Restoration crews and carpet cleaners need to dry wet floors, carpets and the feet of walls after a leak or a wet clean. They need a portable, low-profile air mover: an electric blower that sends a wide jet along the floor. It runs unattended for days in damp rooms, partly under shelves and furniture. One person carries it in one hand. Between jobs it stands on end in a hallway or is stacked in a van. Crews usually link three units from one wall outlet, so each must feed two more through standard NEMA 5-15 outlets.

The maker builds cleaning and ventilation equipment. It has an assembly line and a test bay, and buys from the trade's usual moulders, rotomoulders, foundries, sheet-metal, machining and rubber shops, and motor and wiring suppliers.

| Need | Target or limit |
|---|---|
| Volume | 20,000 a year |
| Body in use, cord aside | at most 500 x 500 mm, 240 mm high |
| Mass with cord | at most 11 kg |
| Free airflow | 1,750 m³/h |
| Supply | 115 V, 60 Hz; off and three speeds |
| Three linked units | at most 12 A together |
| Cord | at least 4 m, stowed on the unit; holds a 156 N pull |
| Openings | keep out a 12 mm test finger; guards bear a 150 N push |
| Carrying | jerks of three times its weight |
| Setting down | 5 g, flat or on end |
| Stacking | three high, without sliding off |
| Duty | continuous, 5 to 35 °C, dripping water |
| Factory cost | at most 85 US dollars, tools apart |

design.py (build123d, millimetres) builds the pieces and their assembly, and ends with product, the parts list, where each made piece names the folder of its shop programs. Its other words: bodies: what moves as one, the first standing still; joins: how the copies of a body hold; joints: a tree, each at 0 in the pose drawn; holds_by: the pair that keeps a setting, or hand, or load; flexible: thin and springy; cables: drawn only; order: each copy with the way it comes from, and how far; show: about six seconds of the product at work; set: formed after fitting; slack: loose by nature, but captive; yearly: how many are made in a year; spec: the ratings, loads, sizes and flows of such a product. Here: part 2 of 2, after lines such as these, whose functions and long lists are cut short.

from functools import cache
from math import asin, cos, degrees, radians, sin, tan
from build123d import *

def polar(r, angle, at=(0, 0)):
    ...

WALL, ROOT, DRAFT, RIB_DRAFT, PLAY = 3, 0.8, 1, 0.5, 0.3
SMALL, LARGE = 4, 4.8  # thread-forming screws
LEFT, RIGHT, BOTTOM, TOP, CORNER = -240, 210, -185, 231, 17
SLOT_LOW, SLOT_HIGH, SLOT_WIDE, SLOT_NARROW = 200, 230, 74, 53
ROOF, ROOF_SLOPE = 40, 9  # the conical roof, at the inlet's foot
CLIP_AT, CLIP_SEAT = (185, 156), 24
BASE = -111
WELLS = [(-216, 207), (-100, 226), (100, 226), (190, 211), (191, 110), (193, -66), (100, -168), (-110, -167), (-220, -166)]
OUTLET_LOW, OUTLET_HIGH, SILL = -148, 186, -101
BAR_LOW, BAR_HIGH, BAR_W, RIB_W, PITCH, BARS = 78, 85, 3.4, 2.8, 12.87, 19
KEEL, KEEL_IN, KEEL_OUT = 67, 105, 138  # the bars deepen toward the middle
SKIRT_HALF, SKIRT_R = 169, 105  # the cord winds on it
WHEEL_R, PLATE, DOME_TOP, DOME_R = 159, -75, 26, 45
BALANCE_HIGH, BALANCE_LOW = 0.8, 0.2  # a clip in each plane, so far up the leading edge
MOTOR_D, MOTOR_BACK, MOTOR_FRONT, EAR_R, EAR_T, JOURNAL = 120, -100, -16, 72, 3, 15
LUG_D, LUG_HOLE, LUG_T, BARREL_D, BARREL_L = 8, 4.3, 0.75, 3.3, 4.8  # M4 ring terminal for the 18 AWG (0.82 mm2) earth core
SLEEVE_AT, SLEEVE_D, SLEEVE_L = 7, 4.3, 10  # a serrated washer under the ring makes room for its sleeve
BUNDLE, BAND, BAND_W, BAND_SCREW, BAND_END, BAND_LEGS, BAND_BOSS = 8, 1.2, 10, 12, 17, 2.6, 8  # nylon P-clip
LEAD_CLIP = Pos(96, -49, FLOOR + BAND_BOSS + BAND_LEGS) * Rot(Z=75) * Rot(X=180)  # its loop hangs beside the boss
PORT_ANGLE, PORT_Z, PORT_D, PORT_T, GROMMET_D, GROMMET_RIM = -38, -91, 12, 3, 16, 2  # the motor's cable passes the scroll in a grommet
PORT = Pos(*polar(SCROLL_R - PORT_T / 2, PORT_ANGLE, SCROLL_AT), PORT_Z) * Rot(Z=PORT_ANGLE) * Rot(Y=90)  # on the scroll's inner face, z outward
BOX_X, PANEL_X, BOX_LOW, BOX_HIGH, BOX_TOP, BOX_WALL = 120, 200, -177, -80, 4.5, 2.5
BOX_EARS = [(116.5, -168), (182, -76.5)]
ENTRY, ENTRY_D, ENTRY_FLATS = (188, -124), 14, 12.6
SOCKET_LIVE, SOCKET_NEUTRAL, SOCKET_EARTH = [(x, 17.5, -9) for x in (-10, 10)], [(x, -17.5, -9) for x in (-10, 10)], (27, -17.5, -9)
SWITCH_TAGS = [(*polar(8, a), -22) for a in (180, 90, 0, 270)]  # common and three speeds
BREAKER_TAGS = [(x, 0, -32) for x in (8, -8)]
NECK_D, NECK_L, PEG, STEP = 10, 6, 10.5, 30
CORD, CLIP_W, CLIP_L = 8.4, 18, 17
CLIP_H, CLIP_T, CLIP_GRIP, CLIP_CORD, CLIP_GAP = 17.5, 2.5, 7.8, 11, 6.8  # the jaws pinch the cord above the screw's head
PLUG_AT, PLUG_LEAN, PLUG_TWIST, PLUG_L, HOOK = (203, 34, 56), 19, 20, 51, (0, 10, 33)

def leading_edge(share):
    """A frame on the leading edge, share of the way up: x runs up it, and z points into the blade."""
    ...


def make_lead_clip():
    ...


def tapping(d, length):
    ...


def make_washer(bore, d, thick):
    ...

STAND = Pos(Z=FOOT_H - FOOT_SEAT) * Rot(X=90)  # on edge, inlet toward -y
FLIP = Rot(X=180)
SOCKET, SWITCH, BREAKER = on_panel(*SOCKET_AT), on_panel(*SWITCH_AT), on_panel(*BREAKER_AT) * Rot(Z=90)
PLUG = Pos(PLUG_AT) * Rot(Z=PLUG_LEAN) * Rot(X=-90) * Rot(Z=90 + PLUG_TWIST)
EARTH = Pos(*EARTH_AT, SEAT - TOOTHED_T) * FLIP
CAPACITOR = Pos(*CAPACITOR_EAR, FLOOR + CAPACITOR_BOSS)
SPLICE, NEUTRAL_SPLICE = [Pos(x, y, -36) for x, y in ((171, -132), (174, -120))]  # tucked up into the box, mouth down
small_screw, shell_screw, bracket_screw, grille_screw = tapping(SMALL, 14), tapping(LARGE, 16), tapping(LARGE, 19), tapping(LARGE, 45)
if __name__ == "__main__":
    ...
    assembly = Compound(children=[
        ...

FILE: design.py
        *[STAND * Pos(x, y, BASE) * FLIP * small_screw for x, y in BOX_EARS],  # Box screw
        STAND * CAPACITOR * Pos(Z=2.5) * small_screw,  # Capacitor screw-1
        STAND * Pos(*CLIP_AT, CLIP_SEAT + CLIP_T) * small_screw,  # Clip screw-1

        STAND * LEAD_CLIP * make_lead_clip(),  # Lead clip-1
        STAND * LEAD_CLIP * Pos(BAND_SCREW, 0) * FLIP * make_washer(4.3, 9, 0.8),  # Lead clip washer-1
        STAND * LEAD_CLIP * Pos(BAND_SCREW, 0, -0.8) * FLIP * tapping(SMALL, 12),  # Lead clip screw-1
    ])


def on(place, *xyz):
    return tuple((place * Pos(*xyz)).position)


def point(*xyz):
    return [round(v, 3) for v in on(STAND, *xyz)]


def way(x, y, z):
    return [round(v, 4) for v in (x, -z, y)]


def cable(d, colour, *through):
    ahead = [Vector(b) - Vector(a) for a, b in zip(through[:1] + through[:-1], through[1:] + through[-1:])]
    return {"d": d, "finish": colour, "through": [["plug" if at in TAIL else "housing", point(*at), way(*v.normalized())] for at, v in zip(through, ahead)]}


def wound(angle, side, corner, z):
    """A point of a turn of cord that lies side from the axis at the skirt's sides, and corner at its corners."""
    return *polar(side + (corner - side) * sin(radians(2 * angle)) ** 2, angle), z


def core(k):
    """The way of one of the six cores that lie round the earth core in the motor's cable."""
    side, z = polar(2.3, 60 * k)
    return [on(Pos(at), *polar(side, 60), z) for at in LOOM]


def spare(k):
    """The fold of a speed core over the capacitor; drawn out, it lets the box lie beside the shell to be wired."""
    fold = [(136, -164, -42), (130, -166, -24), (131, -155, -8), (144, -136, -8), (150, -129, -28), (159, -125, -80)]
    return [(x + 2.4 * k, y, z) for x, y, z in fold]


def copies(name, count):
    return [f"{name}-{k + 1}" for k in range(count)]


def put(names, side, travel):
    return {"put": names if isinstance(names, list) else [names + "-1"], "from": side, "travel": travel}


def put_feet(first, last, side):
    return [put(copies(name, last)[first:], side, 20) for name in ("Foot", "Foot washer", "Foot screw")]


# The cord winds clockwise: three turns on the skirt, and a loose one over them.
# The leads end in push-on flag terminals, which are left out
CORD_END, TAIL = (*ENTRY, -9), [on(PLUG, 0, 0, PLUG_L + k) for k in (15, 0)]
TIGHT = [wound(-45 - 22.5 * k, SKIRT_HALF + 5.7, SKIRT_HALF + 32.2, ROOF + 3 + k * CORD / 16) for k in range(45)]
LOOSE = [wound(-22.5 * k, (188, 185, 199, 187)[round(k / 4) % 4], 209, PLUG_AT[2]) for k in range(15)]
LIVE, NEUTRAL, GROUND = [on(SOCKET, *at) for at in SOCKET_LIVE], [on(SOCKET, *at) for at in SOCKET_NEUTRAL], on(SOCKET, *SOCKET_EARTH)
LOOM = [*[on(PORT, 0, 0, z) for z in (16, 9, 2, -8)], (124, -68, -96), *[on(LEAD_CLIP, 0, y, BAND + BUNDLE / 2) for y in (8, 0, -8)], (72, -41, -103),
        (*polar(MOTOR_D / 2, -30), MOTOR_BACK + 4)]
EARTHS, NEUTRALS = on(SPLICE, 0, 0, 8), on(NEUTRAL_SPLICE, 0, 0, 8)
CABLES = [
    cable(CORD, "black", CORD_END, (*ENTRY, BOX_TOP), (*ENTRY, 17), (177, -127, 40), *TIGHT, on(PLUG, *HOOK), *LOOSE, *TAIL),
    cable(2.5, "black", CORD_END, (180, -126, -14), (152, -134, -14), on(BREAKER, *BREAKER_TAGS[1])),  # live
    cable(2.5, "black", on(BREAKER, *BREAKER_TAGS[0]), (147, -156, -22), (156, -130, -34), (176, -100, -43), (179, -87, -43), (185, -86, -43), LIVE[0]),
    cable(2, "black", LIVE[1], (185, -86, -63), (179, -87, -63), (175, -104, -58), (160, -138, -37), on(SWITCH, *SWITCH_TAGS[0])),
    cable(2.5, "white", CORD_END, (188, -127, -17), (187, -128, -36), NEUTRAL[0]),  # neutral
    # the socket is wired before it is riveted in; the motor's neutral is spliced to its tail
    cable(2, "white", NEUTRAL[1], (187, -128, -70), (185, -126, -88), (180, -123, -95), (176, -120, -82), on(NEUTRAL_SPLICE, 1.5, 0, -2), NEUTRALS),
    cable(2, "white", NEUTRALS, on(NEUTRAL_SPLICE, -1.5, 0, -2), (174, -124, -78), (175, -120, -90), *core(0)),
    # the cord's earth has a splice of its own, with one branch to the socket and one to the motor
    cable(2.5, "green", CORD_END, (181, -129, -20), (183, -134, -80), (178, -141, -92), (172, -139, -78), on(SPLICE, 1.5, -1, -2), EARTHS),
    cable(2.5, "green", EARTHS, on(SPLICE, 1, 1.5, -2), (174, -130, -84), (180, -130, -94), (186, -128, -86), GROUND),
    cable(2, "green", EARTHS, on(SPLICE, -2, 0, -2), (169, -131, -80), (171, -123, -91), *LOOM[:-1], (52, -41, -99), (40, -57, -95), on(EARTH, 32, 0, 3),
          *[on(EARTH, SLEEVE_AT + x, 0, BARREL_D / 2) for x in (SLEEVE_L, BARREL_L)]),
    *[cable(2, colour, on(SWITCH, *tag), on(SWITCH, *tag[:2], -28), *spare(k), *core(3 - k))
      for k, (colour, tag) in enumerate(zip(("red", "blue", "grey"), SWITCH_TAGS[1:]))],  # speed taps
    *[cable(2, "brown", on(CAPACITOR, x, -18, 36), on(CAPACITOR, x, -10, 41), on(CAPACITOR, 9 + x / 5, 6, 30), (160 + x / 5, -125, -84), *core(k)) for k, x in ((4, -10), (5, 10))],  # auxiliary winding
    # the motor's seven cores share one jacket, which fills the grommet and runs under the bracket's lip
    cable(BUNDLE, "black", *LOOM[1:-1]),
]

FRONT, BACK, TILT = way(0, 0, 1), way(0, 0, -1), radians(DRAFT)
OUT = way(cos(TILT), 0, sin(TILT))
BLUE, BLACK = "#0c82a6 plastic", "#1e1f20 plastic"
MOTOR = "capacitor-run fan motor 115 V 60 Hz 2.8 A, 322 W, 1600 rpm, 3 speeds, thermal protector, d 120, keyed shaft 12 mm"
SWITCH_UNIT = "rotary fan switch 125 V 13 A, off and 3 speeds with detent, M10 bush"
SOCKET_UNIT = "duplex socket NEMA 5-15R 125 V 15 A"
BREAKER_UNIT = "thermal circuit breaker 125 V 12 A, push to reset, M10 bush"
PLUG_UNIT = "NEMA mains plug 5-15P, 4.6 m cord SJT 16/3, 13 A, with cord hook"
EARTH_RING = "crimp ring terminal M4, red, 0.5-1.5 mm2"
PANEL_THREAD = [{"male": True, "d": NECK_D, "pitch": 0.75, "from": [0, 0, 0.5], "to": [0, 0, NECK_L]}]

product = {
    "name": "Low-profile air mover",
    "yearly": 20000,
    "pieces": {
        "Lower shell": {"folder": "lower_shell", "material": "PP V0", "finish": BLUE},
        "Upper shell": {"folder": "upper_shell", "material": "PP V0", "finish": BLUE},
        "Intake grille": {"folder": "intake_grille", "material": "PP", "finish": BLACK},
        "Outlet grille": {"folder": "outlet_grille", "material": "PP", "finish": BLACK},
        "Control box": {"folder": "control_box", "material": "ABS V0", "finish": BLACK},
        "Wheel": {"folder": "wheel", "material": "PP-GF30", "finish": "black plastic"},
        "Wheel ring": {"folder": "wheel_ring", "material": "PP-GF30", "finish": "black plastic"},
        "Hub bush": {"folder": "hub_bush", "material": "free-cutting steel 11SMnPb30", "finish": "zinc steel"},
        "Motor bracket": {"folder": "motor_bracket", "material": "galvanised steel DX51D", "finish": "zinc steel"},
        "Cord clip": {"folder": "cord_clip", "material": "PA6", "finish": "black plastic"},
        "Foot": {"folder": "foot", "material": "rubber EPDM", "finish": "black rubber"},
        "Motor": {"bought": MOTOR, "material": "steel shells with copper", "finish": "blackened steel", "grams": 3900},
        "Motor shaft": {"bought": MOTOR, "material": "steel", "finish": "steel", "grams": 170,
                        "threads": [{"male": True, "d": 10, "pitch": 1.5, "from": [0, 0, DOME_TOP - 2], "to": [0, 0, DOME_TOP + 16]}]},
        "Key": {"bought": "parallel key DIN6885 A 4 x 4 x 20, steel C45", "material": "steel C45", "finish": "bright steel", "grams": 2.4},
        "Wheel washer": {"bought": "ISO7089 M10"},
        "Wheel nut": {"bought": "ISO7040 M10"},  # 10 N m; the drive tightens it
        "Capacitor": {"bought": "fan run capacitor 15 uF 250 V, 48 x 36 x 24, leads", "material": "abs filled with film and resin", "finish": "black plastic", "grams": 55},
        "Socket": {"bought": SOCKET_UNIT, "material": "pa6", "finish": "black plastic", "grams": 35},
        "Socket terminals": {"bought": SOCKET_UNIT, "material": "zinc steel", "finish": "zinc steel", "grams": 9},
        "Socket rivet": {"bought": "blind rivet 4 x 8, dome, aluminium, grip 3 to 5", "material": "aluminium AlMg3.5", "finish": "aluminium", "grams": 0.7, "set": True},
        "Speed switch": {"bought": SWITCH_UNIT, "material": "pa6", "finish": "black plastic", "grams": 14, "threads": PANEL_THREAD},
        "Switch terminals": {"bought": SWITCH_UNIT, "material": "brass", "finish": "tinned", "grams": 1.3},
        "Switch spindle": {"bought": SWITCH_UNIT, "material": "pa6", "finish": "white plastic", "grams": 1},
        "Knob": {"bought": "control knob for shaft 6 mm D, 20 x 16, black", "material": "abs", "finish": "matt black plastic", "grams": 3},
        "Circuit breaker": {"bought": BREAKER_UNIT, "material": "pa6", "finish": "black plastic", "grams": 15, "threads": PANEL_THREAD},
        "Breaker terminals": {"bought": BREAKER_UNIT, "material": "brass", "finish": "tinned", "grams": 0.7},
        "Panel nut": {"bought": "thin panel nut M10x0.75, hexagon 12, 2 thick, brass", "material": "brass", "finish": "nickel plated", "grams": 0.8,
                      "threads": [{"male": False, "d": NECK_D, "pitch": 0.75, "from": [0, 0, 0], "to": [0, 0, 2]}]},
        "Strain relief": {"bought": "strain relief bushing, hole 14 x 12.6, round cord 8", "material": "pa6", "finish": "black plastic", "grams": 2.1},
        "Grommet": {"bought": "rubber grommet for a 12 mm hole, 12 x 8, 3 mm panel", "material": "rubber", "finish": "black rubber", "grams": 1.03, "flexible": True},
        **{name: {"bought": f"balancing clip 1 g, 12 x 10, for blades of {blade} mm", "material": "spring steel", "finish": "blackened steel", "grams": 1, "flexible": True}
           for name, blade in (("Balance clip", 2.5), ("Wide balance clip", 3.5))},
        "Lead clip": {"bought": "nylon P-clip 8 mm, 10 wide, M4, black", "material": "pa6", "finish": "black plastic", "grams": 0.75, "flexible": True},
        "Lead clip washer": {"bought": "ISO7089 M4"},
        "Foot washer": {"bought": "large or penny washer ISO7093 M4, 12 x 1, zinc steel", "material": "mild steel", "finish": "zinc steel", "grams": 0.77},
        "Plug": {"bought": PLUG_UNIT, "material": "pvc", "finish": "black", "grams": 20},  # without the 460 g of its cord
        "Plug contacts": {"bought": PLUG_UNIT, "material": "brass", "finish": "nickel plated", "grams": 7},
        "Earth terminal": {"bought": EARTH_RING, "material": "copper, tinned", "finish": "tin", "grams": 0.56},
        "Earth terminal sleeve": {"bought": EARTH_RING, "material": "pvc", "finish": "red plastic", "grams": 0.08},
        **{name: {"bought": "closed-end crimp splice, 3 x 1.5 mm2, 300 V", "material": "pa6 over copper", "finish": "white plastic", "grams": 0.9}
           for name in ("Earth splice", "Neutral splice")},
        "Earth washer": {"bought": "serrated lock washer DIN6798 A M4, 4.3 x 8 x 0.5", "material": "spring steel", "finish": "zinc steel", "grams": 0.14},  # it bites through the motor's coat
        "Earth screw": {"bought": "ISO7045 M4x14"},
        "Earth nut": {"bought": "ISO10511 M4"},
        "Motor bolt": {"bought": "ISO7045 M5x16"},
        "Motor nut": {"bought": "ISO7040 M5"},
        "Bracket screw": {"bought": "TAPPING 4.8x19"},
        "Shell screw": {"bought": "TAPPING 4.8x16"},
        "Grille screw": {"bought": "TAPPING 4.8x45", "finish": "blackened steel"},

        "Foot screw": {"bought": "TAPPING 4x10"},
        "Lead clip screw": {"bought": "TAPPING 4x12"},
        **{name: {"bought": "TAPPING 4x14"} for name in ("Box screw", "Capacitor screw", "Clip screw")},
    },
    "bodies": {"housing": ["Lower shell-1"],
               "wheel": ["Motor shaft-1", "Key-1", "Hub bush-1", "Wheel-1", "Wheel ring-1", "Wheel washer-1", "Wheel nut-1", "Balance clip-1", "Wide balance clip-1"],
               "knob": ["Switch spindle-1", "Knob-1"], "plug": ["Plug-1", "Plug contacts-1"]},
    "joins": [["Wheel-1", "Hub bush-1", "overmould"],
              ["Wheel ring-1", "Wheel-1", "weld"],  # by hot plate, to the stops of a fixture on the bore; the 1 mm that melts is left out
              ["Balance clip-1", "Wheel-1", "clamp"], ["Wide balance clip-1", "Wheel-1", "clamp"],
              ["Knob-1", "Switch spindle-1", "press"],  # pushed on as sold; the flat takes the torque
              ["Strain relief-1", "Control box-1", "snap"], ["Grommet-1", "Lower shell-1", "snap"]],

    "joints": [{"name": "fan", "type": "hinge", "on": "housing", "moves": "wheel", "at": point(0, 0, 0), "axis": FRONT},
               {"name": "speed", "type": "hinge", "on": "housing", "moves": "knob", "at": point(*SWITCH.position), "axis": [-v for v in OUT], "range": [0, 3 * STEP],
                "holds_by": ["Speed switch-1", "Switch spindle-1"]},
               # the plug hangs by its hook on the wound cord, not on the housing
               {"name": "dangle", "type": "hinge", "on": "housing", "moves": "plug", "at": point(*on(PLUG, *HOOK)), "axis": way(*polar(1, 90 + PLUG_LEAN), 0), "slack": True}],
    "cables": CABLES,
    "order": [
        {"put": ["Lower shell-1"]},
        *put_feet(2, 4, [0, 0, -1]), *put_feet(4, 8, BACK),
        {"group": "drive", "steps": [
            {"put": ["Motor bracket-1"]}, put(["Motor-1", "Motor shaft-1"], FRONT, 40), put(copies("Motor bolt", 4), FRONT, 90), put(copies("Motor nut", 4), BACK, 30),
            put("Earth washer", FRONT, 90), put("Earth screw", FRONT, 90), put(["Earth washer-2"], BACK, 30), put(["Earth terminal-1", "Earth terminal sleeve-1"], BACK, 30),
            put("Earth nut", BACK, 30), put("Key", [1, 0, 0], 20)]},
        put(["@drive"], FRONT, 120), put(copies("Bracket screw", 4), FRONT, 150),
        put("Grommet", way(*polar(-1, PORT_ANGLE), 0), 20), put("Lead clip", FRONT, 130), put("Lead clip washer", FRONT, 130), put("Lead clip screw", FRONT, 130),
        # the wheel is moulded round the bush, not slid onto it
        {"group": "rotor", "steps": [
            {"put": ["Hub bush-1"]}, put("Wheel", FRONT, 30), put("Wheel ring", FRONT, 30),
            # the welded wheel is spun on its bore and balanced in two planes to ISO 21940 G6.3, which sets each clip's weight and blade
            put("Balance clip", way(*-leading_edge(BALANCE_HIGH).z_dir), 12), put("Wide balance clip", way(*-leading_edge(BALANCE_LOW).z_dir), 12)]},
        put(["@rotor"], FRONT, 130), put("Wheel washer", FRONT, 30), put("Wheel nut", FRONT, 30),
        put("Capacitor", FRONT, 130), put("Capacitor screw", FRONT, 130),
        {"group": "controls", "steps": [
            {"put": ["Control box-1"]},
            {"put": ["Circuit breaker-1", "Breaker terminals-1"], "path": [[-11 * v for v in OUT], way(0, 0, -110)]},
            {"put": ["Speed switch-1", "Switch terminals-1", "Switch spindle-1"], "path": [[-17 * v for v in OUT], way(0, 0, -90)]},
            {"put": ["Socket-1", "Socket terminals-1"], "path": [[-8 * v for v in OUT], way(0, 0, -115)]},
            put(copies("Panel nut", 2) + copies("Socket rivet", 2), OUT, 25), put("Knob", OUT, 20), put("Strain relief", FRONT, 20)]},
        # each splice takes a core of the motor, so it is crimped with the box lying beside the shell, and the box is lowered over it
        put(["Earth splice-1", "Neutral splice-1"], FRONT, 130), put(["@controls"], FRONT, 130), put(copies("Box screw", 2), BACK, 20),
        put("Outlet grille", FRONT, 130), put("Upper shell", FRONT, 60), put(copies("Shell screw", len(WELLS)), BACK, 130), *put_feet(0, 2, [0, 0, -1]),
        put("Cord clip", FRONT, 30), put("Clip screw", FRONT, 30), put("Intake grille", FRONT, 50), put(copies("Grille screw", 4), FRONT, 55),
        put(["Plug-1", "Plug contacts-1"], [1, 0, 0], 50),  # it comes on the cord, which is wired with the box and wound last
    ],
    "spec": {"size": [462, 212, 450], "grams": 9100, "volts": 115, "watts": 322,  # the size takes in the plug; the mass is 9.6 kg less the cord
             "flows": [{"of": "air", "in": point(0, 85, KEEL - 3), "out": point(LEFT + 25, 20, SILL / 2)}],
             "loads": [{"on": "Upper shell-1", "newtons": 280, "way": [0, 0, 1], "at": point(0, SLOT_HIGH, 5)},  # carried, at three times its weight
                       {"on": "Intake grille-1", "newtons": 150, "way": BACK, "at": point(0, 0, BAR_HIGH)},  # a hand leans on it
                       {"on": "Outlet grille-1", "newtons": 150, "way": [1, 0, 0], "at": point(LEFT + 1, 19, SILL / 2)},
                       {"on": "Motor-1", "newtons": 250, "way": [0, 0, -1], "at": point(0, MOTOR_D / 2, -50)},  # set down hard
                       {"on": "Strain relief-1", "newtons": 156, "way": FRONT, "at": point(*ENTRY, BOX_TOP + 5)},  # the cord is pulled with 35 lbf
                       {"joint": "fan", "newton_metres": 1.5}]},
    "show": [{"move": {"speed": 3 * STEP}, "seconds": 1}, {"move": {"fan": 1800}, "seconds": 4, "steady": True}, {"move": {"speed": 0}, "seconds": 1}],
}
